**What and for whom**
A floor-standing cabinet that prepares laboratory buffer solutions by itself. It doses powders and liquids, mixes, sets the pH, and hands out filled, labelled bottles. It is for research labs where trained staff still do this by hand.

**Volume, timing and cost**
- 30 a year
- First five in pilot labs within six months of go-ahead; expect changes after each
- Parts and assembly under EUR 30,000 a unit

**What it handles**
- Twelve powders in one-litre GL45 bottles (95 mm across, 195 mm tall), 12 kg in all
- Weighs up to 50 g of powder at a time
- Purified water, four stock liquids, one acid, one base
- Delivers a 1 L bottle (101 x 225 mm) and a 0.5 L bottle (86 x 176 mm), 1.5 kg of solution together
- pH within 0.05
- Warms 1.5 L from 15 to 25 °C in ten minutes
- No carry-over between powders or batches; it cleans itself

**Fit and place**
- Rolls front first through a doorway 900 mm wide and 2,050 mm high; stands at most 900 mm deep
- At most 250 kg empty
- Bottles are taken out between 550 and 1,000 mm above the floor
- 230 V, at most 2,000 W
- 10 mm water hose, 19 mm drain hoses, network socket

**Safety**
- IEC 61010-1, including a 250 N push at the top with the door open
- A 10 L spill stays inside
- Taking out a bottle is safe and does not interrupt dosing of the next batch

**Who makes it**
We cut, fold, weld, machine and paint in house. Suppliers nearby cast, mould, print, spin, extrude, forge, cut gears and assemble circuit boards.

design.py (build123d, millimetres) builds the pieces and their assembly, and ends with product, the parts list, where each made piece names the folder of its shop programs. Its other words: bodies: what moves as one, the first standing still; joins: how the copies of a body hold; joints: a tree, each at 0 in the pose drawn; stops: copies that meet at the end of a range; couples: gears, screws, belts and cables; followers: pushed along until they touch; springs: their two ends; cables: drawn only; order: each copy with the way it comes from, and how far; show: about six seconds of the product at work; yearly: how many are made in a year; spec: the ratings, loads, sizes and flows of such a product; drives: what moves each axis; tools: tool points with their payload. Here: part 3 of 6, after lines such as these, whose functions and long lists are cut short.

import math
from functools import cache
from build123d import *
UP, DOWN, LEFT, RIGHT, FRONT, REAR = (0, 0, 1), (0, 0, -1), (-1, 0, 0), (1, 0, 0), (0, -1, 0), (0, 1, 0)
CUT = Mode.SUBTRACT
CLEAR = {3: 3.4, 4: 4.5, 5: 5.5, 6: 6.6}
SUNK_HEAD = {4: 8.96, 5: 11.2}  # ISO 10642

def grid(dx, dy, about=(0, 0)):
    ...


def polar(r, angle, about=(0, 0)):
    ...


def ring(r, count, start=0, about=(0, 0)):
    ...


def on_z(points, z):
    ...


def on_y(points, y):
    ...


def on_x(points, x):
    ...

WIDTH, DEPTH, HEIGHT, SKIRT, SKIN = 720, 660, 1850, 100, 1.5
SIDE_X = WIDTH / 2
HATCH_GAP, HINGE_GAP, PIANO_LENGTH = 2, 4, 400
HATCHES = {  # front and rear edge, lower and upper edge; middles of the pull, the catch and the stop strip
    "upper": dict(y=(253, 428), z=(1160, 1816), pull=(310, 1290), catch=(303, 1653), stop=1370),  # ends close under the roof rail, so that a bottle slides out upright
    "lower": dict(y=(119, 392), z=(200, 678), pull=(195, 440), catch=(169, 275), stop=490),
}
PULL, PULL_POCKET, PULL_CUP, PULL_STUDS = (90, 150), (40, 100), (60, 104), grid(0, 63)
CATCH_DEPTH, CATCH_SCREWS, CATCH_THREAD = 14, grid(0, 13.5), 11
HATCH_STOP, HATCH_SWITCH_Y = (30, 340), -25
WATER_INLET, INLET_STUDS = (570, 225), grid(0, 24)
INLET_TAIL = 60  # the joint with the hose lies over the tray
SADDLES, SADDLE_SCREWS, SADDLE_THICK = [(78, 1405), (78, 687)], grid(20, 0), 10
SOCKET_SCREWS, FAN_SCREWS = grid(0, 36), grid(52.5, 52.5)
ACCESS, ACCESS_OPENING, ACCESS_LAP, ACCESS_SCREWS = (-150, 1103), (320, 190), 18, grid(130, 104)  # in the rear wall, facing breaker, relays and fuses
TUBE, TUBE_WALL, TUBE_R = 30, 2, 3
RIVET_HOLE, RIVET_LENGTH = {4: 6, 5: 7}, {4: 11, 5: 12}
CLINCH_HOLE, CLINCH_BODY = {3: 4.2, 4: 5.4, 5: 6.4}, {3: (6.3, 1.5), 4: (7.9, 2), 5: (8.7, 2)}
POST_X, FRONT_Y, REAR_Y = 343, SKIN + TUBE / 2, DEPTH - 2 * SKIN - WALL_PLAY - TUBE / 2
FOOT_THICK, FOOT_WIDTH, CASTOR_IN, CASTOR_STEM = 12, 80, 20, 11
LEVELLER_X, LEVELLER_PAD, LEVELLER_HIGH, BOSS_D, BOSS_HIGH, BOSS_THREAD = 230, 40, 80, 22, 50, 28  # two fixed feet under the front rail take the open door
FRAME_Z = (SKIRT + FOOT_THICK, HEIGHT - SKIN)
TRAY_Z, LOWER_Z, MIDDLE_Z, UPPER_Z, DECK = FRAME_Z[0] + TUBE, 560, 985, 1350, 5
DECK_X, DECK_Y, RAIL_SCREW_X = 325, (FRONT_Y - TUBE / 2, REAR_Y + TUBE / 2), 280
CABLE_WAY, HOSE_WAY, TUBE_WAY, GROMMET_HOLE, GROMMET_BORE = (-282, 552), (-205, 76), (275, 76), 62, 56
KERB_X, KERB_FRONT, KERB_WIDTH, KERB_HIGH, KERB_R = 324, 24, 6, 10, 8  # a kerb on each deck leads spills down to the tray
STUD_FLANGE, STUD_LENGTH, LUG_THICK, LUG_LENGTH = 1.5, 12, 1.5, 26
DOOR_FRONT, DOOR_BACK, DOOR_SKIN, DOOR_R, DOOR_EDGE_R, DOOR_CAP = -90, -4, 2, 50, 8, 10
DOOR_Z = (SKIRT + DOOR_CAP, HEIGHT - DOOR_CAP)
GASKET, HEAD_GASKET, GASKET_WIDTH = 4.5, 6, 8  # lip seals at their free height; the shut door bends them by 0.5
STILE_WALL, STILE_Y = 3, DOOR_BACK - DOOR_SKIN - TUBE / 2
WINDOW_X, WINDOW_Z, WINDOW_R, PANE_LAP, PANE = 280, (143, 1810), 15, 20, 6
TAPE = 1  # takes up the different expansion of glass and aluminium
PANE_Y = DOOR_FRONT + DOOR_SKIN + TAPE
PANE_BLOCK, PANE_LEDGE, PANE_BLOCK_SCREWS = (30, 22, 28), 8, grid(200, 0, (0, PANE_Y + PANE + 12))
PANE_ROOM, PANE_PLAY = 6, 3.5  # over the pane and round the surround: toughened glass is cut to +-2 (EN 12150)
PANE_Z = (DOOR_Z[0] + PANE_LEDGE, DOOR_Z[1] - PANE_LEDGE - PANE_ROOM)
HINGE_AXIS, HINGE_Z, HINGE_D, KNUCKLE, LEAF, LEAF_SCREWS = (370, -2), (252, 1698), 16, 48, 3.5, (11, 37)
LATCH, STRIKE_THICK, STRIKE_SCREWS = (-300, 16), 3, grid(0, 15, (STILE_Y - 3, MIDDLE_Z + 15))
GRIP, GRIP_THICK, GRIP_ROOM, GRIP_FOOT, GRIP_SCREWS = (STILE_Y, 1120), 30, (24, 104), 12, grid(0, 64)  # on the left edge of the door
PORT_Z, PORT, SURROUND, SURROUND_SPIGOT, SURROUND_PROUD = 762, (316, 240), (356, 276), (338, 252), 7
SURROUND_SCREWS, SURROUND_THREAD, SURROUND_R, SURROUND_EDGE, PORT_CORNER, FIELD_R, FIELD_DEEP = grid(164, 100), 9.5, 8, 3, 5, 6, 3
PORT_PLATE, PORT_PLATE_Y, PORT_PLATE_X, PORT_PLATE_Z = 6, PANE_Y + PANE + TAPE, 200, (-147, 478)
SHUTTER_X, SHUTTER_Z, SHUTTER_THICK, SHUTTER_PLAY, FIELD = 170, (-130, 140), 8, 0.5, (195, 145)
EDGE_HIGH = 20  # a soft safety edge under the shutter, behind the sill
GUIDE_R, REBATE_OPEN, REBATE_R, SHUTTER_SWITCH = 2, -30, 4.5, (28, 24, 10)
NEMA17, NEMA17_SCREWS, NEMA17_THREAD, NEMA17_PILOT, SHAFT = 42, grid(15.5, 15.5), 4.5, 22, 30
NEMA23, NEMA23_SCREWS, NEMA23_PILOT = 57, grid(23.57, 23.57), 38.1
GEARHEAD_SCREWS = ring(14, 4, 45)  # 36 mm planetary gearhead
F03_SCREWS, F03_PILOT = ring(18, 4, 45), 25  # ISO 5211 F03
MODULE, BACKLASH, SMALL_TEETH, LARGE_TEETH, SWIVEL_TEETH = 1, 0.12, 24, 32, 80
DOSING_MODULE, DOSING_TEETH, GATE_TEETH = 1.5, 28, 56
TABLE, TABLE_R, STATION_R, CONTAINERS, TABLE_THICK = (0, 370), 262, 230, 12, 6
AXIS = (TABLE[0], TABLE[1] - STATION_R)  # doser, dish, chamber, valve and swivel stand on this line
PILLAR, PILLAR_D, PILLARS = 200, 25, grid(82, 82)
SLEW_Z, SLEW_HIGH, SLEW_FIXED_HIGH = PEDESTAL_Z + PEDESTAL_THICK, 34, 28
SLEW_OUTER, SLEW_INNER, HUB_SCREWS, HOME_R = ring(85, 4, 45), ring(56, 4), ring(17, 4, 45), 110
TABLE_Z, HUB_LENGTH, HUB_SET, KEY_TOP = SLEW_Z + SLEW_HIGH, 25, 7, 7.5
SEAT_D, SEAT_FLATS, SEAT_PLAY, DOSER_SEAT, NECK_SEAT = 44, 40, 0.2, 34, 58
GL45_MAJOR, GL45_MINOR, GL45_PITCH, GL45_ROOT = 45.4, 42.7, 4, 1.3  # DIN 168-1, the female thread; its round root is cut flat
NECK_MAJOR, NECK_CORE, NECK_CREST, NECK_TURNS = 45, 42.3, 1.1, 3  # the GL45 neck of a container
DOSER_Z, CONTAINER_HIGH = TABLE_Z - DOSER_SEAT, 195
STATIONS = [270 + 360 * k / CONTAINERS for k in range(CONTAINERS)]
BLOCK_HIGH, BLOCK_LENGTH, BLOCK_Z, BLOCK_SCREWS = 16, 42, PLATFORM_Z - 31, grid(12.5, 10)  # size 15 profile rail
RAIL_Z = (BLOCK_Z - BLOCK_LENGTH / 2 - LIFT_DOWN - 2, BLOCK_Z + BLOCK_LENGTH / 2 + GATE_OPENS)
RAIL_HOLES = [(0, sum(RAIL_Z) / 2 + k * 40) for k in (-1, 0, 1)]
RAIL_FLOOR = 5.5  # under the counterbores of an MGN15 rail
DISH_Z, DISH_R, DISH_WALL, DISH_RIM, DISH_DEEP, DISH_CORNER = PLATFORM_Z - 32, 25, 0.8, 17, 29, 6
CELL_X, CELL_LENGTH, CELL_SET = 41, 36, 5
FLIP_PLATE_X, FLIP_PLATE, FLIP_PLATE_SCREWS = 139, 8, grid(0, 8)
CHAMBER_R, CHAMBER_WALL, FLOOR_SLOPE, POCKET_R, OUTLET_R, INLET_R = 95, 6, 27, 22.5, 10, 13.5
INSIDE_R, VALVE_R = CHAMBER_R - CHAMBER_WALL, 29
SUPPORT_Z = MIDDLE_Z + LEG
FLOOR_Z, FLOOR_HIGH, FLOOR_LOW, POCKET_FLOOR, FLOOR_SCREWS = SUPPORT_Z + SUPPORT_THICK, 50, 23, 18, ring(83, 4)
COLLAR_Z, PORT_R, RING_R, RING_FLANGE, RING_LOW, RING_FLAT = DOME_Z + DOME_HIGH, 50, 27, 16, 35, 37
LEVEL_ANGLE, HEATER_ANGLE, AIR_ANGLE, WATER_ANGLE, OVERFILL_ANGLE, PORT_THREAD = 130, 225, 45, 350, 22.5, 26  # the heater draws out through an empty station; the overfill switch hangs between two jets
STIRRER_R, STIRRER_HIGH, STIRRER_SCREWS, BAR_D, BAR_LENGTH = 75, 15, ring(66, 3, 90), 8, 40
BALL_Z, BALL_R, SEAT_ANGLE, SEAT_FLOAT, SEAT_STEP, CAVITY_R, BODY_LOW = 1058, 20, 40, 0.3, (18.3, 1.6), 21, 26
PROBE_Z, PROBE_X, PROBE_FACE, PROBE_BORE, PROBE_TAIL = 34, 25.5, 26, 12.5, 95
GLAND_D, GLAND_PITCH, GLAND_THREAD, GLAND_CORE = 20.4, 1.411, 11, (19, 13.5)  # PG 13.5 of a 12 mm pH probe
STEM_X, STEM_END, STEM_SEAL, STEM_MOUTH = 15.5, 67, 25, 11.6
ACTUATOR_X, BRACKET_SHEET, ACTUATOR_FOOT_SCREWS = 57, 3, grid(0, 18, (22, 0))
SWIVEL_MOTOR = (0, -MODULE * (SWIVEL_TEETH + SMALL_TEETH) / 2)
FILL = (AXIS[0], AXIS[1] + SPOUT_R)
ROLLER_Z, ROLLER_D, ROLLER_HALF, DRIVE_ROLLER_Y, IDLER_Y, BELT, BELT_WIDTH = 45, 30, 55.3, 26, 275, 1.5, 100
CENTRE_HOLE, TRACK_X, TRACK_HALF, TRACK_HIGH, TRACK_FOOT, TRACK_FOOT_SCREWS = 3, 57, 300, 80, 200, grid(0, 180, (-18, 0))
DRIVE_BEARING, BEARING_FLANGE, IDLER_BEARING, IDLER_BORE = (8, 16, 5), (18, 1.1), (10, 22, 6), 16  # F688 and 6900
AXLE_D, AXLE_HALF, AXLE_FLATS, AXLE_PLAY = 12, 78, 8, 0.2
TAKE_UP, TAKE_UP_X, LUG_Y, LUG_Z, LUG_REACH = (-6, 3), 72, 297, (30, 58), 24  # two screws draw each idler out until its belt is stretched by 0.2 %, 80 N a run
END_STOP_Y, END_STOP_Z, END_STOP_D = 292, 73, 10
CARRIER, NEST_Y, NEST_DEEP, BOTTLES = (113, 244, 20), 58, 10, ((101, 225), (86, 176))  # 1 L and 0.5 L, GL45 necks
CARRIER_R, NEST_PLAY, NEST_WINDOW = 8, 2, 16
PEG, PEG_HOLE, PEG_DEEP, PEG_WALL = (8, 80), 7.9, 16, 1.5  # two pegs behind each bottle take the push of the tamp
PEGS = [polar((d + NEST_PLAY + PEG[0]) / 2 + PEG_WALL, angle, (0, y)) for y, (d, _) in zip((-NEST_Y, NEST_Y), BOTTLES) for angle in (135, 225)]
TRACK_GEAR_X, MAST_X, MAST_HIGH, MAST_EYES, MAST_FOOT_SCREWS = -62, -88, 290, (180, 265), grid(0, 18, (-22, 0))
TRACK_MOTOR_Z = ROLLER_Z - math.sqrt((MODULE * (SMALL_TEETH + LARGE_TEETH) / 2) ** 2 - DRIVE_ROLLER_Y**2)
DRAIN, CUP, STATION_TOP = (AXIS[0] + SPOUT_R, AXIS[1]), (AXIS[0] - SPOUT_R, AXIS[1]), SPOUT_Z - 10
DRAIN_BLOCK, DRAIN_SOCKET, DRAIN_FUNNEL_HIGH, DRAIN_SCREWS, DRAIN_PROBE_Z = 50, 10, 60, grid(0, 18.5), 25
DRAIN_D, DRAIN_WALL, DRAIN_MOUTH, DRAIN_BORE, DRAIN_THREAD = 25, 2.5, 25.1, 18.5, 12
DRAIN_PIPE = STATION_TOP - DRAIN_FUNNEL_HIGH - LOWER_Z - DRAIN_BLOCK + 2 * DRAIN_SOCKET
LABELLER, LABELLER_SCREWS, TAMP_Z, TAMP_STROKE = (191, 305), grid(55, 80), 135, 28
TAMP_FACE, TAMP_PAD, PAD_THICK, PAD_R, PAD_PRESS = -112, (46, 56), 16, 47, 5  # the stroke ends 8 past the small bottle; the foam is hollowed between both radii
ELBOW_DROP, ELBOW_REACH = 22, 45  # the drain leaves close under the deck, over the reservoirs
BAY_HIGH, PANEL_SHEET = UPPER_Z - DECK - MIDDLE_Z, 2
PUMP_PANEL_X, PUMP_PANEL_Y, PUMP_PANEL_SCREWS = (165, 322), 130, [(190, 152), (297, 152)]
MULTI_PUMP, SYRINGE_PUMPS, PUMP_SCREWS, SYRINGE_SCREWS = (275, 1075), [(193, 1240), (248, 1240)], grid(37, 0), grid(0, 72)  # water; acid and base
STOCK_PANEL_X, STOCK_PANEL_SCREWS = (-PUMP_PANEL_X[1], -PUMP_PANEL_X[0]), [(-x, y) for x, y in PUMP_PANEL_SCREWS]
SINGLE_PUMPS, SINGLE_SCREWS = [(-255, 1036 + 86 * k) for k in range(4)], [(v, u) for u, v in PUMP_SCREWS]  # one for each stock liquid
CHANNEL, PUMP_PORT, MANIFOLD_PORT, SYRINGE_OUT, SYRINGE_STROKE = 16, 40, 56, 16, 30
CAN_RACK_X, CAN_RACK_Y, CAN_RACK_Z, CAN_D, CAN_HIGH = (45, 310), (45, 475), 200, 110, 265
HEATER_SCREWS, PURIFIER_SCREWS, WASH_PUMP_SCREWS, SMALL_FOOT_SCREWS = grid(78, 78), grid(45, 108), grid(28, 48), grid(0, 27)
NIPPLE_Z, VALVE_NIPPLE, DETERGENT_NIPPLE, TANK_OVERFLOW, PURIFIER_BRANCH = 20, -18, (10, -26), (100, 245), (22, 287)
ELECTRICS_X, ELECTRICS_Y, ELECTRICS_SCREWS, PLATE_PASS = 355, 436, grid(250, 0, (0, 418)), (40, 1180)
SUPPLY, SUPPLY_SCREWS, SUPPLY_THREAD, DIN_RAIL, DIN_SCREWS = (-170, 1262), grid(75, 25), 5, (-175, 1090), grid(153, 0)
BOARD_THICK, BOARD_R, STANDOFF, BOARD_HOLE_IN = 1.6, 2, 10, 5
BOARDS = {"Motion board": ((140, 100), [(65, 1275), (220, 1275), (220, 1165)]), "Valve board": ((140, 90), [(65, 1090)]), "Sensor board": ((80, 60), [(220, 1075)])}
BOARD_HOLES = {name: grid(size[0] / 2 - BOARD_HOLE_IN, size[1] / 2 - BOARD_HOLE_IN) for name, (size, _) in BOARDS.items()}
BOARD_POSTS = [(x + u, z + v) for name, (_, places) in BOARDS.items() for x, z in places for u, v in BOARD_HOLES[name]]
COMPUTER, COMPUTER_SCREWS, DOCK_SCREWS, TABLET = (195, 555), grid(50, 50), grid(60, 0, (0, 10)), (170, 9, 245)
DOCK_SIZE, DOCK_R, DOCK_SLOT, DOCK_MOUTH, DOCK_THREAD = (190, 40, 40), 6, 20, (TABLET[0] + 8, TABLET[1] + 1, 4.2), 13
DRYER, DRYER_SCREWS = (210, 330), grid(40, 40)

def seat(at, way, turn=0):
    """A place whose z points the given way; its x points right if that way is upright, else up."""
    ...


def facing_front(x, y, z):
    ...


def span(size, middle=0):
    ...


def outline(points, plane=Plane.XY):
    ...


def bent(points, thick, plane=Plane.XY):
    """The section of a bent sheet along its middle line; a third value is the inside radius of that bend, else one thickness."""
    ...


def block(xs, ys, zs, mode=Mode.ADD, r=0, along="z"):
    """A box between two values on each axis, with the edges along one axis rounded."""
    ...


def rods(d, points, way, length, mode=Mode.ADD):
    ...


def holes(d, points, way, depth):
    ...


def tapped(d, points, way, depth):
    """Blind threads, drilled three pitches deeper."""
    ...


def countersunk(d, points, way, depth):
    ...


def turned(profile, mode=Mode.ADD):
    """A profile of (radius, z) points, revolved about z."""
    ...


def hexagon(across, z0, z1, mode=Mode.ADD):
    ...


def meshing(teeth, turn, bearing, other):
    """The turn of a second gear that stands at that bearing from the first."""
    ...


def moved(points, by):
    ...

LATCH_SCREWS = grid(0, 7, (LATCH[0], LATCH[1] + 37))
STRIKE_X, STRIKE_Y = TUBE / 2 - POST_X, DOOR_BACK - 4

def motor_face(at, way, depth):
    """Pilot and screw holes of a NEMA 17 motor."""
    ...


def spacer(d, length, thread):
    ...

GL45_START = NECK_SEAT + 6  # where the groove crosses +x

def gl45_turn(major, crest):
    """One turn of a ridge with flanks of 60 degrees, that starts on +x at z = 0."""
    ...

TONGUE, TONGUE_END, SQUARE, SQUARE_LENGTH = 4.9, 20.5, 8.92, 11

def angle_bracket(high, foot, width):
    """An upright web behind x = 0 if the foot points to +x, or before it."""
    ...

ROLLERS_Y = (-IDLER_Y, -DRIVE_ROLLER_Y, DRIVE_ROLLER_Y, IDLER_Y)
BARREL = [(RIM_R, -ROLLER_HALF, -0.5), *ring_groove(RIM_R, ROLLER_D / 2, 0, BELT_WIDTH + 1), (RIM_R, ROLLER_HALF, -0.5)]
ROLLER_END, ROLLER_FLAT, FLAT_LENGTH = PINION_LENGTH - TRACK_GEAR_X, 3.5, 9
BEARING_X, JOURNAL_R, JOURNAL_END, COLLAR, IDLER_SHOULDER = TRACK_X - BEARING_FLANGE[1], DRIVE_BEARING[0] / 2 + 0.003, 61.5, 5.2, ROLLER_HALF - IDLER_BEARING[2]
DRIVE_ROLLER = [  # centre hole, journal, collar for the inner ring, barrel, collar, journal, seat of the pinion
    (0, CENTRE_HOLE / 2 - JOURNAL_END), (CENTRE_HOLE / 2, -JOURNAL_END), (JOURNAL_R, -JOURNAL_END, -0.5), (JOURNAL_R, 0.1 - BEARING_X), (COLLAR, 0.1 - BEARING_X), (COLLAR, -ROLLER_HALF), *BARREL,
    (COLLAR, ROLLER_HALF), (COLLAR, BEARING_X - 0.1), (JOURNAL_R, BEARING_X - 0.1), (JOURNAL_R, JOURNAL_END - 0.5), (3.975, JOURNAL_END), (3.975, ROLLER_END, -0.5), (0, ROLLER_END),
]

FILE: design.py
IDLER_SEAT = [(IDLER_BEARING[1] / 2 - 0.005, ROLLER_HALF, -0.4), (IDLER_BEARING[1] / 2 - 0.005, IDLER_SHOULDER), (IDLER_BORE / 2, IDLER_SHOULDER)]
AXLE_END = [(AXLE_D / 2, IDLER_SHOULDER), (IDLER_BEARING[0] / 2 - 0.005, IDLER_SHOULDER), (IDLER_BEARING[0] / 2 - 0.005, AXLE_HALF, -0.5), (0, AXLE_HALF)]


def other_end(profile):
    return [(r, -z, *corner) for r, z, *corner in profile[::-1]]


IDLER_ROLLER, IDLER_AXLE = BARREL + IDLER_SEAT + other_end(IDLER_SEAT), other_end(AXLE_END) + AXLE_END


@cache
def make_idler_roller():
    with BuildPart() as p:
        turned(IDLER_ROLLER)
    return p.part


@cache
def make_idler_axle():  # stands still; its flats slide in the slots, and the take-up screws run across its ends
    with BuildPart() as p:
        turned(IDLER_AXLE)
        for hand in (1, -1):
            for side in (1, -1):
                block((side * AXLE_FLATS / 2, side * AXLE_D), span(AXLE_D), (hand * (TRACK_X - AXLE_PLAY), hand * AXLE_HALF), CUT)
            holes(4, [(0, -AXLE_D / 2, hand * TAKE_UP_X)], REAR, AXLE_D)
    return p.part


@cache
def make_drive_roller():
    with BuildPart() as p:
        turned(DRIVE_ROLLER)
        block((ROLLER_FLAT, 5), span(10), (ROLLER_END - FLAT_LENGTH, ROLLER_END), CUT)
    return p.part


@cache
def make_end_stop():
    with BuildPart() as p:
        spacer(END_STOP_D, 2 * TRACK_X, 5)
    return p.part


def make_bottle_carrier():
    with BuildPart() as p:
        block(span(CARRIER[0]), span(CARRIER[1]), (0, CARRIER[2]), r=CARRIER_R)
        for y, (d, _) in zip((-NEST_Y, NEST_Y), BOTTLES):
            holes(d + NEST_PLAY, [(0, y, CARRIER[2])], DOWN, NEST_DEEP)
            holes(NEST_WINDOW, [(0, y, 0)], UP, CARRIER[2])  # the sensor between the belts sees the bottle through it
        holes(PEG_HOLE, on_z(PEGS, CARRIER[2]), DOWN, PEG_DEEP)
    return p.part


def make_sensor_mast():
    with BuildPart() as p:
        angle_bracket(MAST_HIGH, -34, 56)
        motor_face((0, 0, TRACK_MOTOR_Z), RIGHT, BRACKET_SHEET)
        holes(12, [(0, 0, z) for z in MAST_EYES], RIGHT, BRACKET_SHEET)  # M12 x 1; the upper eye sees only the tall bottle
        holes(CLINCH_HOLE[5], on_z(MAST_FOOT_SCREWS, 0), UP, BRACKET_SHEET)
    return p.part


def make_drain_block():
    with BuildPart() as p:
        block(span(40), span(DRAIN_BLOCK), (0, DRAIN_BLOCK))
        holes(DRAIN_BORE, [(0, 0, 0)], UP, DRAIN_BLOCK)
        holes(DRAIN_MOUTH, [(0, 0, DRAIN_BLOCK)], DOWN, DRAIN_SOCKET)
        holes(20, [(0, 0, 0)], UP, DRAIN_THREAD)  # M20 x 1.5 for the hose tail
        holes(12, [(0, 0, DRAIN_PROBE_Z)], RIGHT, 20)  # M12 x 1 for the conductivity probe
        tapped(5, on_z(DRAIN_SCREWS, 0), UP, 13)
    return p.part


def make_drain_pipe():
    with BuildPart() as p:
        rods(DRAIN_D, [(0, 0, 0)], UP, DRAIN_PIPE)
        holes(DRAIN_D - 2 * DRAIN_WALL, [(0, 0, 0)], UP, DRAIN_PIPE)
    return p.part


DRAIN_FUNNEL = [(DRAIN_MOUTH / 2, 0, -0.5), (17, 0, -0.5), (17, 22), (35, 48), (35, DRAIN_FUNNEL_HIGH, -0.5), (32, DRAIN_FUNNEL_HIGH), (32, 49), (10, 17), (10, DRAIN_SOCKET), (DRAIN_MOUTH / 2, DRAIN_SOCKET)]


def make_drain_funnel():
    with BuildPart() as p:
        turned(DRAIN_FUNNEL)
    return p.part


CUP_HIGH = STATION_TOP - LOWER_Z - PILLAR


def cup_profile():
    socket = PILLAR_D / 2 + 0.15
    return [(0, 0), (socket, 0), (socket, -25, -0.5), (25, -25, -1), (25, CUP_HIGH, -0.5), (22, CUP_HIGH), (22, 20), (0, 20)]


def make_storage_cup():  # takes the storage liquid of the pH probe, and lifts off its pillar
    with BuildPart() as p:
        turned(cup_profile())
    return p.part


# ================================================================ pump panel and electrics
def bay_channel(xs, flange, screws):
    """A web behind y = 0 from deck to deck, with flanges to the rear for clinch nuts."""
    m = PANEL_SHEET / 2
    extrude(bent([(flange, m), (m, m), (m, BAY_HIGH - m), (flange, BAY_HIGH - m)], PANEL_SHEET, Plane.YZ.offset(xs[0])), xs[1] - xs[0], dir=RIGHT)
    holes(CLINCH_HOLE[5], on_z(screws, 0), UP, BAY_HIGH)


PUMP_MOUNTS = moved(PUMP_SCREWS, MULTI_PUMP) + [point for pump in SYRINGE_PUMPS for point in moved(SYRINGE_SCREWS, pump)]
STOCK_MOUNTS = [point for pump in SINGLE_PUMPS for point in moved(SINGLE_SCREWS, pump)]


def in_bay(points):
    return on_y(moved(points, (0, -MIDDLE_Z)), 0)


def pump_wall(xs, screws, windows, mounts):
    bay_channel(xs, 34, moved(screws, (0, -PUMP_PANEL_Y)))
    outer = max(xs, key=abs)
    block((outer, math.copysign(KERB_X - KERB_WIDTH - 2, outer)), (0, 34), (0, KERB_HIGH + 3), CUT)  # bridges the kerb
    for (x, z), size in windows:
        block(span(size[0], x), (0, PANEL_SHEET), span(size[1], z - MIDDLE_Z), CUT, r=1, along="y")
    holes(CLINCH_HOLE[4], in_bay(mounts), REAR, PANEL_SHEET)


def make_pump_panel():
    with BuildPart() as p:
        pump_wall(PUMP_PANEL_X, PUMP_PANEL_SCREWS, [(MULTI_PUMP, (59, 59)), *[(pump, (45, 128)) for pump in SYRINGE_PUMPS]], PUMP_MOUNTS)
    return p.part


def make_stock_panel():
    with BuildPart() as p:
        pump_wall(STOCK_PANEL_X, STOCK_PANEL_SCREWS, [(pump, (44, 44)) for pump in SINGLE_PUMPS], STOCK_MOUNTS)
    return p.part

def make_electrical_plate():
    """Built with its face toward -y; it is fitted turned round."""
    level = lambda points: in_bay([(-x, z) for x, z in points])
    with BuildPart() as p:
        bay_channel((-ELECTRICS_X, ELECTRICS_X), 28, [(x, ELECTRICS_Y - y) for x, y in ELECTRICS_SCREWS])
        holes(CLEAR[4], level(moved(SUPPLY_SCREWS, SUPPLY)), REAR, PANEL_SHEET)
        holes(CLINCH_HOLE[4], level(moved(DIN_SCREWS, DIN_RAIL)), REAR, PANEL_SHEET)
        holes(4.2, level(BOARD_POSTS), REAR, PANEL_SHEET)
        holes(GROMMET_HOLE, level([PLATE_PASS]), REAR, PANEL_SHEET)
    return p.part


def make_tablet_dock():  # on the outside of the left wall
    with BuildPart() as p:
        block(span(DOCK_SIZE[0]), span(DOCK_SIZE[1]), (0, DOCK_SIZE[2]), r=DOCK_R)
        block(span(DOCK_MOUTH[0]), span(DOCK_MOUTH[1]), (DOCK_SIZE[2] - DOCK_SLOT, DOCK_SIZE[2]), CUT, r=DOCK_MOUTH[2])
        tapped(5, on_y(DOCK_SCREWS, -DOCK_SIZE[1] / 2), REAR, DOCK_THREAD)
    return p.part


def bare_board(name):
    width, high = BOARDS[name][0]
    block(span(width), span(high), (0, BOARD_THICK), r=BOARD_R)
    holes(3.2, on_z(BOARD_HOLES[name], 0), UP, BOARD_THICK)


@cache
def make_motion_board():
    with BuildPart() as p:
        bare_board("Motion board")
    return p.part


def make_valve_board():
    with BuildPart() as p:
        bare_board("Valve board")
    return p.part


def make_sensor_board():
    with BuildPart() as p:
        bare_board("Sensor board")
    return p.part


# ================================================================ standard parts
HEADS = {"ISO4762": {3: (5.5, 3), 4: (7, 4), 5: (8.5, 5)}, "ISO7380": {3: (5.7, 1.65), 4: (7.6, 2.2), 5: (9.5, 2.75), 6: (10.5, 3.3)}}
KEYS = {3: 2, 4: 2.5, 5: 3, 6: 4}


@cache
def make_screw(size):
    standard, (d, length) = size.split()[0], map(int, size.split()[1][1:].split("x"))
    r, top = d / 2, 0
    shank = [(0, -length), (r, -length, -0.1 * d)]
    if standard in HEADS:
        across, top = HEADS[standard][d]
        head = [(r, 0), (across / 2, 0)] + ([(across / 2, top, -0.1 * d)] if standard == "ISO4762" else [(across / 2, 0.15 * top), (0.42 * across, 0.6 * top), (0.22 * across, top)])
    else:
        head = [(r, r - SUNK_HEAD[d] / 2), (SUNK_HEAD[d] / 2, 0)] if standard == "ISO10642" else [(r, 0)]
    with BuildPart() as p:
        turned(shank + head + [(0, top)])
        hexagon(r if standard == "ISO4026" else KEYS[d], top - 0.35 * d, top, CUT)
    return p.part


@cache
def make_nut(d):
    across, high = {3: (5.5, 2.4), 4: (7, 3.2), 5: (8, 4.7), 8: (13, 4), 12: (18, 6), 22: (27, 5)}[d]
    with BuildPart() as p:
        hexagon(across, 0, high)
        holes(d, [(0, 0, 0)], UP, high)
    return p.part


@cache
def make_round(*steps, bore=0):
    """A round bought part along z, from steps of (diameter, from, to)."""
    with BuildPart() as p:
        turned([(bore / 2, steps[0][1]), *[(d / 2, z) for d, *ends in steps for z in ends], (bore / 2, steps[-1][2])])
    return p.part


@cache
def make_dowel(d, length):
    with BuildPart() as p:
        turned([(0, 0), (d / 2, 0, -0.1 * d), (d / 2, length, -0.1 * d), (0, length)])
    return p.part


@cache
def make_o_ring(bore, cord):
    with BuildPart() as p:
        Torus((bore + cord) / 2, cord / 2)
    return p.part


def make_bush(bore, outside, length, flange, thick):
    return make_round((outside, -length, 0), (flange, 0, thick), bore=bore)


@cache
def make_idler_outer_ring():
    _, outside, width = IDLER_BEARING
    with BuildPart() as p:
        turned([(7.2, 0), (outside / 2, 0, -0.3), (outside / 2, width, -0.3), (7.2, width)])
    return p.part


def make_rivet_nut(d):  # the bulge that forms behind the wall is left off
    return make_round((RIVET_HOLE[d], -RIVET_LENGTH[d], 0), bore=d)


def make_clinch_nut(d):
    return make_round((CLINCH_HOLE[d], -0.9, 0), (CLINCH_BODY[d][0], 0, CLINCH_BODY[d][1]), bore=d)


# ================================================================ bought fittings of the cabinet
@cache
def make_castor():
    with BuildPart() as p:
        turned([(0, 58), (34, 58), (36, 92, 4), (30, 92), (30, SKIRT), (6, SKIRT), (6, SKIRT + CASTOR_STEM), (0, SKIRT + CASTOR_STEM)])
        rods(44, [(0, -14, 0)], UP, 10)
        rods(16, [(0, -14, 10)], UP, 48)
        rods(50, [(-12, 34, 27)], RIGHT, 24)
        block(span(32), (8, 42), (22, 60), r=4)
    return p.part


def make_levelling_foot():
    return make_round((LEVELLER_PAD, 0, 10), (18, 10, 20), (12, 20, LEVELLER_HIGH))


def make_earth_stud():  # its flange is kept free of paint
    return make_round((12, 0, STUD_FLANGE), (5, STUD_FLANGE, STUD_LENGTH))


@cache
def make_earth_lug():
    with BuildPart() as p:
        rods(11, [(0, 0, 0)], UP, LUG_THICK)
        block(span(5), (0, LUG_LENGTH - 8), (0, LUG_THICK))
        rods(5, [(0, LUG_LENGTH - 10, 2.5)], REAR, 10)
        holes(5.3, [(0, 0, 0)], UP, LUG_THICK)
    return p.part


def hinge_half(hand):
    """Knuckle and leaf above (1) or below (-1) the split."""
    face = hand * (LEAF - DOOR_BACK / -2)
    rods(HINGE_D, [(0, 0, 0)], (0, 0, hand), KNUCKLE)
    block((-35, 0), (face, face - hand * LEAF), (hand, hand * KNUCKLE))
    countersunk(5, [(POST_X - HINGE_AXIS[0], face, hand * z) for z in LEAF_SCREWS], (0, -hand, 0), LEAF)


@cache
def make_hinge_pin_half():
    with BuildPart() as p:
        hinge_half(-1)
        turned([(0, 0), (3.97, 0), (3.97, 30, -1), (0, 30)])
    return p.part


@cache
def make_hinge_socket_half():
    with BuildPart() as p:
        hinge_half(1)
        holes(8, [(0, 0, 0)], UP, 33)
    return p.part


def piano_leaf(hand, knuckles):
    step = PIANO_LENGTH / 5
    block((-1.5, -0.5), (hand * 1.8, hand * 16), span(PIANO_LENGTH))
    for k in knuckles:
        rods(3.2, [(0, 0, (k - 0.5) * step + 0.1)], UP, step - 0.2)
        block((-1.5, -0.5), (0, hand * 2), span(step - 0.2, k * step))


@cache
def make_piano_fixed():
    with BuildPart() as p:
        piano_leaf(1, (-2, 0, 2))
        rods(1.5, [(0, 0, 1 - PIANO_LENGTH / 2)], UP, PIANO_LENGTH - 2)
    return p.part


@cache
def make_piano_moving():
    with BuildPart() as p:
        piano_leaf(-1, (-1, 1))
        holes(1.6, [(0, 0, -PIANO_LENGTH / 2)], UP, PIANO_LENGTH)
    return p.part


@cache
def make_pull():
    with BuildPart() as p:
        block((0, 2), span(PULL[0]), span(PULL[1]), r=1.5, along="x")
        block((-14, 0), span(PULL_CUP[0]), span(PULL_CUP[1]), r=4, along="x")
        block((-12.5, 2), span(PULL_POCKET[0]), span(PULL_POCKET[1]), CUT, r=2.5, along="x")
        block((-12.5, -1), span(PULL_CUP[0] - 3), span(PULL_POCKET[1]), CUT, r=2.5, along="x")  # fingertips hook behind the rim
        rods(4, on_x(PULL_STUDS, 0), LEFT, 9)
    return p.part


@cache
def make_catch():
    with BuildPart() as p:
        block((-CATCH_DEPTH, 0), span(18), span(40), r=2, along="x")
        holes(4, on_x(CATCH_SCREWS, 0), LEFT, CATCH_THREAD)
    return p.part


def make_water_inlet():
    with BuildPart() as p:
        block((0, 3), span(44), span(62), r=4, along="x")
        rods(26, [(3, 0, 0)], RIGHT, 7)
        rods(18, [(10, 0, 0)], RIGHT, 9)
        rods(20, [(0, 0, 0)], LEFT, INLET_TAIL)
        rods(4, on_x(INLET_STUDS, 0), LEFT, 9)
        holes(8, [(19, 0, 0)], LEFT, INLET_TAIL + 19)
    return p.part


def socket_flange(width):
    block(span(width), span(84), (0, 3), r=5)
    holes(CLEAR[3], on_z(SOCKET_SCREWS, 0), UP, 3)


def make_mains_inlet():  # IEC 60320 C14
    with BuildPart() as p:
        socket_flange(40)
        block(span(28), span(58), (-55, 0), r=2)
        block(span(24), (-26, -8), (-14, 3), CUT, r=3)
        block(span(20), (10, 24), (3, 6), r=1)
    return p.part


def make_network_socket():  # RJ45
    with BuildPart() as p:
        socket_flange(30)
        rods(23.6, [(0, 0, 0)], DOWN, 30)
        block(span(12), span(9), (-12, 3), CUT)
    return p.part


@cache
def make_drain_outlet():  # for a hose of 19
    with BuildPart() as p:
        socket_flange(36)
        rods(19, [(0, 0, -30)], UP, 62)
        holes(15, [(0, 0, -30)], UP, 62)
    return p.part


def make_exhaust_fan():
    with BuildPart() as p:
        block(span(120), span(120), (-25, 0), r=6)
        holes(114, [(0, 0, 0)], DOWN, 25)
        rods(44, [(0, 0, -2)], DOWN, 21)
        with Locations((0, 0, -12)), PolarLocations(39, 7):
            Box(39, 22, 1.5, rotation=(35, 0, 0))
        holes(4, on_z(FAN_SCREWS, 0), DOWN, 25)
    return p.part


def round_spigot(gap, mode):
    block(span(SURROUND_SPIGOT[0] + 2 * gap), (0, PANE), span(SURROUND_SPIGOT[1] + 2 * gap, PORT_Z), mode, r=SURROUND_R + gap, along="y")


def make_pane():
    with BuildPart() as p:
        block(span(2 * (WINDOW_X + PANE_LAP)), (0, PANE), PANE_Z, r=5, along="y")
        round_spigot(PANE_PLAY, CUT)
    return p.part


def make_port_packing():  # centres the surround in the glass, and carries it
    with BuildPart() as p:
        round_spigot(PANE_PLAY, Mode.ADD)
        round_spigot(0, CUT)
    return p.part


def tape_frame(x, zs, width):
    with BuildPart() as p:
        block((-x, x), (-TAPE, 0), zs, r=10, along="y")
        block((width - x, x - width), (-TAPE, 0), (zs[0] + width, zs[1] - width), CUT, r=WINDOW_R, along="y")
    return p.part


def make_pane_tape():
    return tape_frame(WINDOW_X + PANE_LAP, PANE_Z, PANE_Z[1] - WINDOW_Z[1] - 1)


def make_port_tape():
    return tape_frame(PORT_PLATE_X, PORT_PLATE_Z, 12)


def make_door_grip():
    with BuildPart() as p:
        block((-GRIP_THICK, 0), span(16), span(152), r=4, along="x")
        block((-GRIP_ROOM[0], 6), span(16), span(GRIP_ROOM[1]), CUT, r=5, along="y")
        holes(CLEAR[4], on_x(GRIP_SCREWS, 0), LEFT, GRIP_THICK)
        holes(9, on_x(GRIP_SCREWS, -GRIP_FOOT), LEFT, GRIP_THICK)
    return p.part


def make_shutter_switch():  # sees the shut shutter through the lip of the guide
    with BuildPart() as p:
        block((10 - SHUTTER_SWITCH[0], 10), span(SHUTTER_SWITCH[1]), (-SHUTTER_SWITCH[2], 0), r=2)
        holes(CLEAR[4], [(0, 0, 0)], DOWN, SHUTTER_SWITCH[2])
    return p.part


def make_safety_edge():
    with BuildPart() as p:
        section = [(0, 0), (0, -EDGE_HIGH, SHUTTER_THICK / 2), (SHUTTER_THICK, -EDGE_HIGH, SHUTTER_THICK / 2), (SHUTTER_THICK, 0)]
        extrude(outline(section, Plane.YZ), PORT[0] / 2, both=True)
    return p.part


@cache
def make_lip_seal(high, length):
    half = GASKET_WIDTH / 2
    with BuildPart() as p:
        extrude(outline([(-half, 0), (half, 0), (half, 1.2), (1.8 - half, 1.2), (half, high - 1.2), (half, high), (-half, 1.5)]), length, dir=UP)
    return p.part


@cache
def make_cable_saddle():
    with BuildPart() as p:
        block((-SADDLE_THICK, 0), span(52), span(12), r=2, along="x")
        block((-7, 0), span(28), span(12), CUT)
        holes(3, on_x(SADDLE_SCREWS, 0), LEFT, SADDLE_THICK)
    return p.part


@cache
def make_box(width, depth, high, r=0):
    with BuildPart() as p:
        block(span(width), span(depth), (0, high), r=r)
    return p.part


def make_door_latch():
    with BuildPart() as p:
        block(span(24), (STRIKE_Y - LATCH[1], 52), (0, 25), r=2)
        holes(5, on_z(moved(LATCH_SCREWS, (-LATCH[0], -LATCH[1])), 0), UP, 10)
    return p.part


# ================================================================ bought drives
def stepper_body(size, top, bottom, rotor=25):
    half = size / 2
    extrude(outline([(x, y, -size / 10) for x, y in ((-half, -half), (half, -half), (half, half), (-half, half))], Plane.XY.offset(bottom)), top - bottom, dir=UP)
    block((half, half + 6), span(14), (bottom + 2, bottom + 10))  # keyed socket
    holes(rotor + 0.4, [(0, 0, top - 6)], DOWN, min(top - bottom - 12, 28))


@cache
def make_stepper(length):
    with BuildPart() as p:
        stepper_body(NEMA17, 0, -length)
        rods(NEMA17_PILOT, [(0, 0, 0)], UP, 2)
        holes(5.06, [(0, 0, 2)], DOWN, 8)
        holes(3, on_z(NEMA17_SCREWS, 0), DOWN, NEMA17_THREAD)
    return p.part


@cache
def make_stepper_rotor():
    with BuildPart() as p:
        add(make_round((25, -33.8, -6.2), (4.98, -6.2, SHAFT)))
        block((2, 3), span(6), (6, SHAFT), CUT)
    return p.part


def make_lead_screw(d, length):
    return make_round((25, -33.8, -6.2), (4.98, -6.2, 3), (d, 3, length))


def make_dosing_motor():
    with BuildPart() as p:
        stepper_body(NEMA17, -27, -53)
        add(make_round((36, -27, 0), (20, 0, 2)))
        holes(8.06, [(0, 0, 2)], DOWN, 35)
        holes(3, on_z(GEARHEAD_SCREWS, 0), DOWN, 6)
    return p.part


def make_dosing_shaft():
    with BuildPart() as p:
        add(make_round((25, -46.8, -33.2), (7.98, -33.2, 40)))
        block((ROLLER_FLAT, 5), span(10), (20, 40), CUT)
    return p.part


def make_turntable_motor():
    with BuildPart() as p:
        stepper_body(NEMA23, -60, -160, 38)
        rods(54, [(0, 0, -12)], DOWN, 48)
        block(span(NEMA23), span(NEMA23), (-12, 0), r=4)
        rods(NEMA23_PILOT, [(0, 0, 0)], UP, 3)
        holes(12.06, [(0, 0, 3)], DOWN, 69)
        holes(5, on_z(NEMA23_SCREWS, 0), DOWN, 12)
    return p.part


def make_turntable_shaft():
    with BuildPart() as p:
        add(make_round((38, -93.8, -66.2), (11.98, -66.2, 40)))
        block((0, KEY_TOP), span(3.97), (19, 38))
    return p.part


def make_slewing_outer():
    with BuildPart() as p:
        turned([(70.1, 0), (92.5, 0, -1), (92.5, SLEW_FIXED_HIGH, -1), (70.1, SLEW_FIXED_HIGH), (70.1, 18.1), (77.1, 18.1), (77.1, 12), (70.1, 12)])
        holes(CLEAR[5], on_z(SLEW_OUTER, 0), UP, SLEW_FIXED_HIGH)
    return p.part


def make_slewing_inner():
    with BuildPart() as p:
        add(make_round((140, 4, 12), (154, 12, 18), (140, 18, SLEW_HIGH), bore=100))
        holes(5, on_z(SLEW_INNER, SLEW_HIGH), DOWN, 14)
    return p.part


def make_profile_rail():
    with BuildPart() as p:
        extrude(outline([(-7.5, 0), (-7.5, -6), (-6, -7), (-7.5, -8), (-7.5, -10), (7.5, -10), (7.5, -8), (6, -7), (7.5, -6), (7.5, 0)], Plane.XY.offset(RAIL_Z[0])), RAIL_Z[1] - RAIL_Z[0], dir=UP)
        holes(3.5, on_y(RAIL_HOLES, 0), FRONT, 10)
        holes(6, on_y(RAIL_HOLES, -RAIL_FLOOR), FRONT, 10)
    return p.part


def make_rail_carriage():
    half = [(16, -BLOCK_HIGH), (16, -4), (7.55, -4), (7.55, -6.05), (6.1, -7), (7.55, -7.95), (7.55, -10.05)]
    with BuildPart() as p:
        extrude(outline(half + [(-x, y) for x, y in half[::-1]]), BLOCK_LENGTH / 2, both=True)
        holes(3, on_y(BLOCK_SCREWS, -BLOCK_HIGH), REAR, 5.5)
    return p.part


def make_load_cell():
    with BuildPart() as p:
        add(make_round((5.98, -10, 0), (14, 0, 5), (5, 5, CELL_LENGTH - 5), (14, CELL_LENGTH - 5, CELL_LENGTH), (5.98, CELL_LENGTH, CELL_LENGTH + 10)))
        block(span(6), span(10), (5, CELL_LENGTH - 5))
        for z in ((-10, -1), (CELL_LENGTH + 1, CELL_LENGTH + 10)):
            block((2.5, 4), span(8), z, CUT)
    return p.part


def make_bellows():
    cuff = 6.8  # stretched over the ends of the cell
    inside = [(cuff, 0.5), (cuff, 6), *[(10 - 2.5 * (k % 2), 9 + 3 * k) for k in range(7)], (cuff, CELL_LENGTH - 6), (cuff, CELL_LENGTH - 0.5)]
    with BuildPart() as p:
        turned(inside + [(r + 0.8, z) for r, z in inside[::-1]])
    return p.part


def make_stirrer_coils():
    with BuildPart() as p:
        turned([(VALVE_R + 0.5, 0), (VALVE_R + 0.5, -STIRRER_HIGH), (STIRRER_R, -STIRRER_HIGH, 2), (STIRRER_R, 0)])
        holes(CLEAR[4], on_z(STIRRER_SCREWS, 0), DOWN, STIRRER_HIGH)
    return p.part


def make_ph_probe():
    with BuildPart() as p:
        add(make_round((12, -PROBE_X, -10), (GLAND_D, -10, 0), (23, 0, 2), (12, 2, PROBE_TAIL)))
        hexagon(17, 2, 14)
    return p.part


def make_overfill_switch():  # its prism stands in a vented sleeve, out of the spray
    with BuildPart() as p:
        add(make_round((10, -83, -PORT_THREAD), (12, -PORT_THREAD, 0), (17, 0, 6), (12, 6, 18)))
        holes(8.4, [(0, 0, -83)], UP, 16)
        turned([(0, -75), (2.5, -72.5), (2.5, -67), (0, -67)])
        holes(2, [(3, 0, -69)], RIGHT, 3)
    return p.part


def make_stir_bar():
    half = BAR_LENGTH / 2
    with BuildPart() as p:
        revolve(outline([(-half, 0), (-half, BAR_D / 2, 3.9), (half, BAR_D / 2, 3.9), (half, 0)]), Axis.X)
    return p.part


def make_valve_ball():
    with BuildPart() as p:
        Sphere(BALL_R)
        holes(2 * OUTLET_R, [(0, -BALL_R, 0)], REAR, 2 * BALL_R)
        block((STEM_X - 0.2, BALL_R), span(TONGUE + 0.1), span(2 * BALL_R), CUT)
    return p.part


def make_valve_actuator():
    with BuildPart() as p:
        block((0, 60), span(50), span(50), r=5, along="x")
        block((44, 58), (25, 31), span(8))
        rods(F03_PILOT, [(0, 0, 0)], LEFT, 2)
        holes(16.06, [(-2, 0, 0)], RIGHT, 22)
        holes(5, on_x(F03_SCREWS, 0), RIGHT, 10)
    return p.part


def make_actuator_output():
    with BuildPart() as p:
        rods(16, [(0, 0, 0)], RIGHT, 20)
        block((0, STEM_END - ACTUATOR_X + 0.1), span(SQUARE + 0.14), span(SQUARE + 0.14), CUT)
    return p.part


def pump_depth(channels):
    return 3 + max(channels * CHANNEL, 24)


def channel_places(channels):
    return [3 + (k + 0.5) * (pump_depth(channels) - 3) / channels for k in range(channels)]


@cache
def make_peristaltic_pump(channels, motor):
    with BuildPart() as p:
        stepper_body(motor, 0, -motor - 10)
        block((motor / 2, motor / 2 + 6), span(14), (-motor - 8, -motor), CUT)
        block(span(14), span(8), (-motor - 16, -motor - 10))
        block(span(84), span(64), (0, 3), r=4)
        block(span(64), span(64), (3, pump_depth(channels)), r=14)
        holes(50, [(0, 0, 5)], UP, pump_depth(channels))
        holes(6.06, [(0, 0, 5)], DOWN, 11)
        holes(CLEAR[4], on_z(PUMP_SCREWS, 0), UP, 3)
        for z in channel_places(channels):  # a tube round the rollers, and its two connectors
            turned([(22.3, z - 3), (26, z - 3), (26, z + 3), (22.3, z + 3)])
            rods(7, [(0, 31, z)], REAR, PUMP_PORT - 31)
            rods(7, [(0, -31, z)], FRONT, PUMP_PORT - 31)
        for hand in (1, -1) * (channels > 1):  # manifolds put the channels in parallel
            block(span(12), (hand * PUMP_PORT, hand * (PUMP_PORT + 10)), (5, pump_depth(channels) - 2), r=3)
            rods(8, [(0, hand * (PUMP_PORT + 10), PUMP_PANEL_Y - TUBE_WAY[1])], (0, hand, 0), MANIFOLD_PORT - PUMP_PORT - 10)
    return p.part


@cache
def make_pump_rotor(channels):
    with BuildPart() as p:
        add(make_round((25, -33.8, -6.2), (6, -6.2, 5.5), (43, 5.5, 7.5), (10, 7.5, pump_depth(channels) - 1)))
        rods(12, on_z(ring(16, 4, 45), 7), UP, pump_depth(channels) - 8)
    return p.part


@cache
def make_syringe_pump():
    with BuildPart() as p:
        block(span(44), span(127), (-100, 0))
        block(span(50), span(156), (0, 3), r=3)
        block(span(30), (38, 62), (3, 30), r=3)  # valve: inlet at the front, outlet on top
        rods(12, [(0, 38, SYRINGE_OUT)], FRONT, 50)
        holes(8, [(0, 36, SYRINGE_OUT)], FRONT, 48)
        block(span(10), (-30 - SYRINGE_STROKE, -20), (-12, 3), CUT)
        holes(CLEAR[4], on_z(SYRINGE_SCREWS, 0), UP, 3)
    return p.part


@cache
def make_syringe_plunger():
    with BuildPart() as p:
        block(span(9.9), (-30, -20), (-11.9, SYRINGE_OUT + 6))
        rods(7.95, [(0, -20, SYRINGE_OUT)], REAR, 55.5)
    return p.part


# ================================================================ bought vessels and units
def flask(d, high, wall, shoulder, neck=NECK_MAJOR):
    """Closed at z = 0, with a GL45 neck."""
    line = lambda w: [(0, w), (d / 2 - w, w, 9 - w), (d / 2 - w, high - 24 - shoulder - w / 2, 16 - w), (17 if w else neck / 2, high - 24 - w), (17 if w else neck / 2, high)]
    return line(0) + line(wall)[::-1]


@cache
def make_bottle(d, high):
    with BuildPart() as p:
        turned(flask(d, high, 3, 40))
    return p.part


@cache
def make_powder_container():  # screwed home: its rim bears on the seat, and its thread on the upper flank
    play = (GL45_ROOT - NECK_CREST) / 2 + (GL45_MAJOR - NECK_MAJOR) / 2 * math.tan(math.radians(30))
    with BuildPart() as p:
        turned([(r, CONTAINER_HIGH - z, *corner) for r, z, *corner in flask(95, CONTAINER_HIGH, 1.5, 34, NECK_CORE)])
        for k in range(NECK_TURNS):
            add(Pos(0, 0, GL45_START - NECK_SEAT + play + k * GL45_PITCH) * gl45_turn(NECK_MAJOR, NECK_CREST))
    return p.part


@cache
def make_reservoir():
    with BuildPart() as p:
        turned(flask(CAN_D, CAN_HIGH - 3, 1.5, 24))
        add(make_round((54, CAN_HIGH - 22, CAN_HIGH), bore=42))
        add(make_round((4, 6, CAN_HIGH - 3), (44, CAN_HIGH - 3, CAN_HIGH), bore=2))  # dip tube
        holes(2, [(10, 0, CAN_HIGH)], DOWN, 3)  # vent
    return p.part


@cache
def make_belt():
    length = IDLER_Y - DRIVE_ROLLER_Y
    with BuildPart() as p:
        with BuildSketch(Plane.YZ):
            SlotCenterToCenter(length, ROLLER_D + 2 * BELT)
            SlotCenterToCenter(length, ROLLER_D, mode=CUT)
        extrude(amount=BELT_WIDTH / 2, both=True)
    return p.part


def foot(width, depth, screws):
    block(span(width), span(depth), (0, 3), r=5)
    holes(CLEAR[5], on_z(screws, 0), UP, 3)


def make_water_heater():
    with BuildPart() as p:
        foot(180, 180, HEATER_SCREWS)
        turned([(0, 3), (85, 3), (85, 280, 25), (0, 280)])
        rods(16, on_z(grid(40, 0) + [(0, -40)], 280), UP, 14)
        rods(19, [(80, 0, TANK_OVERFLOW[1])], RIGHT, TANK_OVERFLOW[0] - 80)
        rods(5, [(0, 40, 280)], UP, 14)  # earth stud
    return p.part


def make_purifier():
    with BuildPart() as p:
        foot(110, 236, PURIFIER_SCREWS)
        block(span(70), span(190), (3, 33), r=30)
        for y in (-52, 52):
            add(Pos(0, y) * make_round((90, 33, 70), (84, 70, 280), (16, 280, 294)))
        rods(10, [(0, -52, PURIFIER_BRANCH[1])], RIGHT, PURIFIER_BRANCH[0])
    return p.part


def make_wash_pump():
    with BuildPart() as p:
        foot(72, 112, WASH_PUMP_SCREWS)
        block(span(60), span(40), (3, 20))
        rods(66, [(-75, 0, 46)], RIGHT, 110)
        block((30, 75), span(70), (11, 81), r=10, along="x")
        rods(14, on_z(grid(0, 16, (52, 0)), 81), UP, 14)
    return p.part


def solenoid_unit(width):
    foot(width, 68, SMALL_FOOT_SCREWS)
    block(span(width), span(36), (3, 34), r=3)
    rods(28, [(0, 0, 34)], UP, 40)


def make_inlet_valve():
    with BuildPart() as p:
        solenoid_unit(60)
        rods(14, [(30, 0, NIPPLE_Z)], RIGHT, 12)
        rods(12, [(VALVE_NIPPLE, 0, NIPPLE_Z)], FRONT, 30)
    return p.part


def make_detergent_injector():
    with BuildPart() as p:
        solenoid_unit(30)
        rods(14, [(-27, 0, NIPPLE_Z)], RIGHT, 54)
        rods(5, [(*DETERGENT_NIPPLE, NIPPLE_Z)], REAR, 10)
    return p.part


def make_labeller():
    with BuildPart() as p:
        block(span(140), span(190), (0, 200), r=10)
        rods(110, [(10, 30, 200)], UP, 55)
        block((-102, -60), span(50, FILL[1] - LABELLER[1]), span(60, TAMP_Z), r=4)  # applicator
        block((-102, -42), span(20.1, FILL[1] - LABELLER[1]), span(20.1, TAMP_Z), CUT)
        holes(5, on_z(LABELLER_SCREWS, 0), UP, 10)
    return p.part


def make_label_tamp():
    with BuildPart() as p:
        block((TAMP_FACE, -102.5), span(TAMP_PAD[0], FILL[1] - LABELLER[1]), span(TAMP_PAD[1], TAMP_Z), r=3, along="x")
        block((-102.5, -42.5), span(20, FILL[1] - LABELLER[1]), span(20, TAMP_Z))
    return p.part


def make_tamp_pad():  # wraps the label round either bottle
    with BuildPart() as p:
        block((-PAD_THICK - 10, 0), span(TAMP_PAD[0]), span(TAMP_PAD[1]), r=3, along="x")
        holes(2 * PAD_R, [(-PAD_THICK - PAD_R, 0, -TAMP_PAD[1] / 2)], UP, TAMP_PAD[1])
    return p.part


def make_drain_elbow():
    with BuildPart() as p:
        add(make_round((25, -ELBOW_DROP - 12, 0), (20, 0, 8)))
        rods(19, [(0, 0, -ELBOW_DROP)], REAR, ELBOW_REACH)
        holes(14, [(0, 0, -ELBOW_DROP)], REAR, ELBOW_REACH)
        holes(15, [(0, 0, -ELBOW_DROP - 7.5)], UP, ELBOW_DROP + 16)
    return p.part


def make_power_supply():
    with BuildPart() as p:
        block(span(215), span(115), (0, 30))
        holes(56, [(50, 10, 30)], DOWN, 3)
        holes(4, on_z(SUPPLY_SCREWS, 0), UP, SUPPLY_THREAD)
    return p.part


def make_din_rail():  # EN 60715, 35 x 7.5
    with BuildPart() as p:
        extrude(bent([(-17.5, 7, 0.3), (-13, 7, 0.3), (-13, 0.5, 0.3), (13, 0.5, 0.3), (13, 7, 0.3), (17.5, 7)], 1, Plane.YZ), DIN_SCREWS[1][0] + 7, both=True)
        holes(CLEAR[4], on_z(DIN_SCREWS, 0), UP, 1)
    return p.part


@cache
def make_din_unit(width):
    with BuildPart() as p:
        block(span(width), span(85), (3, 48))
        block(span(width), span(45), (48, 70))
        block(span(width), span(35), (3, 7.5), CUT)
    return p.part


def make_computer():
    with BuildPart() as p:
        block(span(130), span(130), (0, 52), r=10)
        holes(5, on_z(COMPUTER_SCREWS, 0), UP, 10)
    return p.part


def make_drying_fan():
    with BuildPart() as p:
        block(span(100), span(100), (0, 55), r=12)
        rods(84, [(0, 0, 55)], UP, 60)  # filter
        rods(16, [(-50, 0, 30)], LEFT, 16)
        holes(5, on_z(DRYER_SCREWS, 0), UP, 10)
    return p.part


# ================================================================ places
def about_axis(z, x=0, y=0):
    return (AXIS[0] + x, AXIS[1] + y, z)


def facing_rear(x, y, z):
    return Location(Plane((x, y, z), x_dir=LEFT, z_dir=REAR))


def dome_port(angle):
    return (*polar(PORT_R, angle, AXIS), COLLAR_Z)


def inside(place, points, way):
    """Seats at points of a placed piece."""
    return [place * seat(point, way) for point in points]


def seats(points, way):
    return [seat(point, way) for point in points]


DOSERS = [Pos(*polar(STATION_R, angle, TABLE), DOSER_Z) * Rot(0, 0, angle) for angle in STATIONS]
DOSING_TURN = meshing(GATE_TEETH, STATIONS[0], STATIONS[0], DOSING_TEETH)
SWIVEL_TURN = meshing(SWIVEL_TEETH, 0, 270, SMALL_TEETH)

ROLLER_TURNS = [meshing(SMALL_TEETH, 0, math.degrees(math.atan2(y, ROLLER_Z - TRACK_MOTOR_Z)), LARGE_TEETH) for y in ROLLERS_Y[1:3]]
ROLLER_AXES = [(FILL[0], FILL[1] + y, LOWER_Z + ROLLER_Z) for y in ROLLERS_Y]
DRIVE_BEARINGS = [seat((x + hand * BEARING_X, y, z), (hand, 0, 0)) for hand in (-1, 1) for x, y, z in ROLLER_AXES[1:3]]
IDLER_BEARINGS = [seat((x + hand * IDLER_SHOULDER, y, z), (hand, 0, 0)) for x, y, z in ROLLER_AXES[::3] for hand in (-1, 1)]
TAKE_UPS = [seat((FILL[0] + x, FILL[1] + hand * LUG_Y, LOWER_Z + ROLLER_Z), (0, hand, 0)) for hand in (-1, 1) for x in (-TAKE_UP_X, TAKE_UP_X)]
TRACK_MOTOR_FACE = (MAST_X - BRACKET_SHEET, FILL[1], LOWER_Z + TRACK_MOTOR_Z)
FLIP_MOTOR_FACE, SWIVEL_MOTOR_FACE = about_axis(DISH_Z, FLIP_PLATE_X + FLIP_PLATE), about_axis(MIDDLE_Z, *SWIVEL_MOTOR)
HATCH_HINGES = [(SIDE_X - 1, hatch["y"][1] + HINGE_GAP / 2, sum(hatch["z"]) / 2) for hatch in HATCHES.values()]
CARRIER_Y, BAR_Z, BOARD_Y = FILL[1] + NEST_Y, FLOOR_Z - POCKET_FLOOR + BAR_D / 2, ELECTRICS_Y + STANDOFF
STIRRER_Z, BODY_END = SUPPORT_Z - STIRRER_HIGH, BALL_Z - BODY_LOW
HATCH_SWITCHES = moved([hatch["catch"] for hatch in HATCHES.values()], (HATCH_SWITCH_Y, 0))
DECKS = {"Lower deck-1": LOWER_Z, "Middle deck-1": MIDDLE_Z, "Upper deck-1": UPPER_Z}
EARTH_POINTS = {  # a welded stud, a lug and a nut on frame, electrical plate, walls, roof, door, tray, decks and access cover
    "Cross rail-9": seat((-RAIL_SCREW_X, REAR_Y, UPPER_Z - DECK - TUBE), DOWN),
    "Electrical plate-1": seat((-30, ELECTRICS_Y, 1012), REAR, 180),
    "Left panel-1": seat((SKIN - SIDE_X, 420, 900), RIGHT, 180),
    "Right panel-1": seat((SIDE_X - SKIN, 400, 900), LEFT),
    "Rear panel-1": seat((-290, DEPTH - SKIN, 790), FRONT, -90),
    "Top panel-1": seat((-290, 600, FRAME_Z[1]), DOWN),
    "Hinge stile-1": seat((POST_X - TUBE / 2, STILE_Y, 1150), LEFT, 90),
    "Drip tray-1": seat((-230, DECK_Y[1] - SKIN, TRAY_Z + 26), FRONT, -90),
    **{deck: seat((-170, 600, z), UP, 90) for deck, z in DECKS.items()},
    "Access cover-1": seat((ACCESS[0] + 110, DEPTH, ACCESS[1] - 40), FRONT, -90),
}
EARTH_SEATS = list(EARTH_POINTS.values())
PANE_BLOCKS = [Pos(x, PANE_Y + PANE, z) * Rot(0, turn, 0) for z, turn in zip(DOOR_Z, (0, 180)) for x, _ in PANE_BLOCK_SCREWS]
SINGLE_AT = [facing_front(x, PUMP_PANEL_Y, z) * Rot(0, 0, 90) for x, z in SINGLE_PUMPS]
MULTI_AT, *SYRINGE_AT = (facing_front(x, PUMP_PANEL_Y, z) for x, z in (MULTI_PUMP, *SYRINGE_PUMPS))

PLACES = {
    "Hinge post": [Pos(POST_X, FRONT_Y, FRAME_Z[0])],
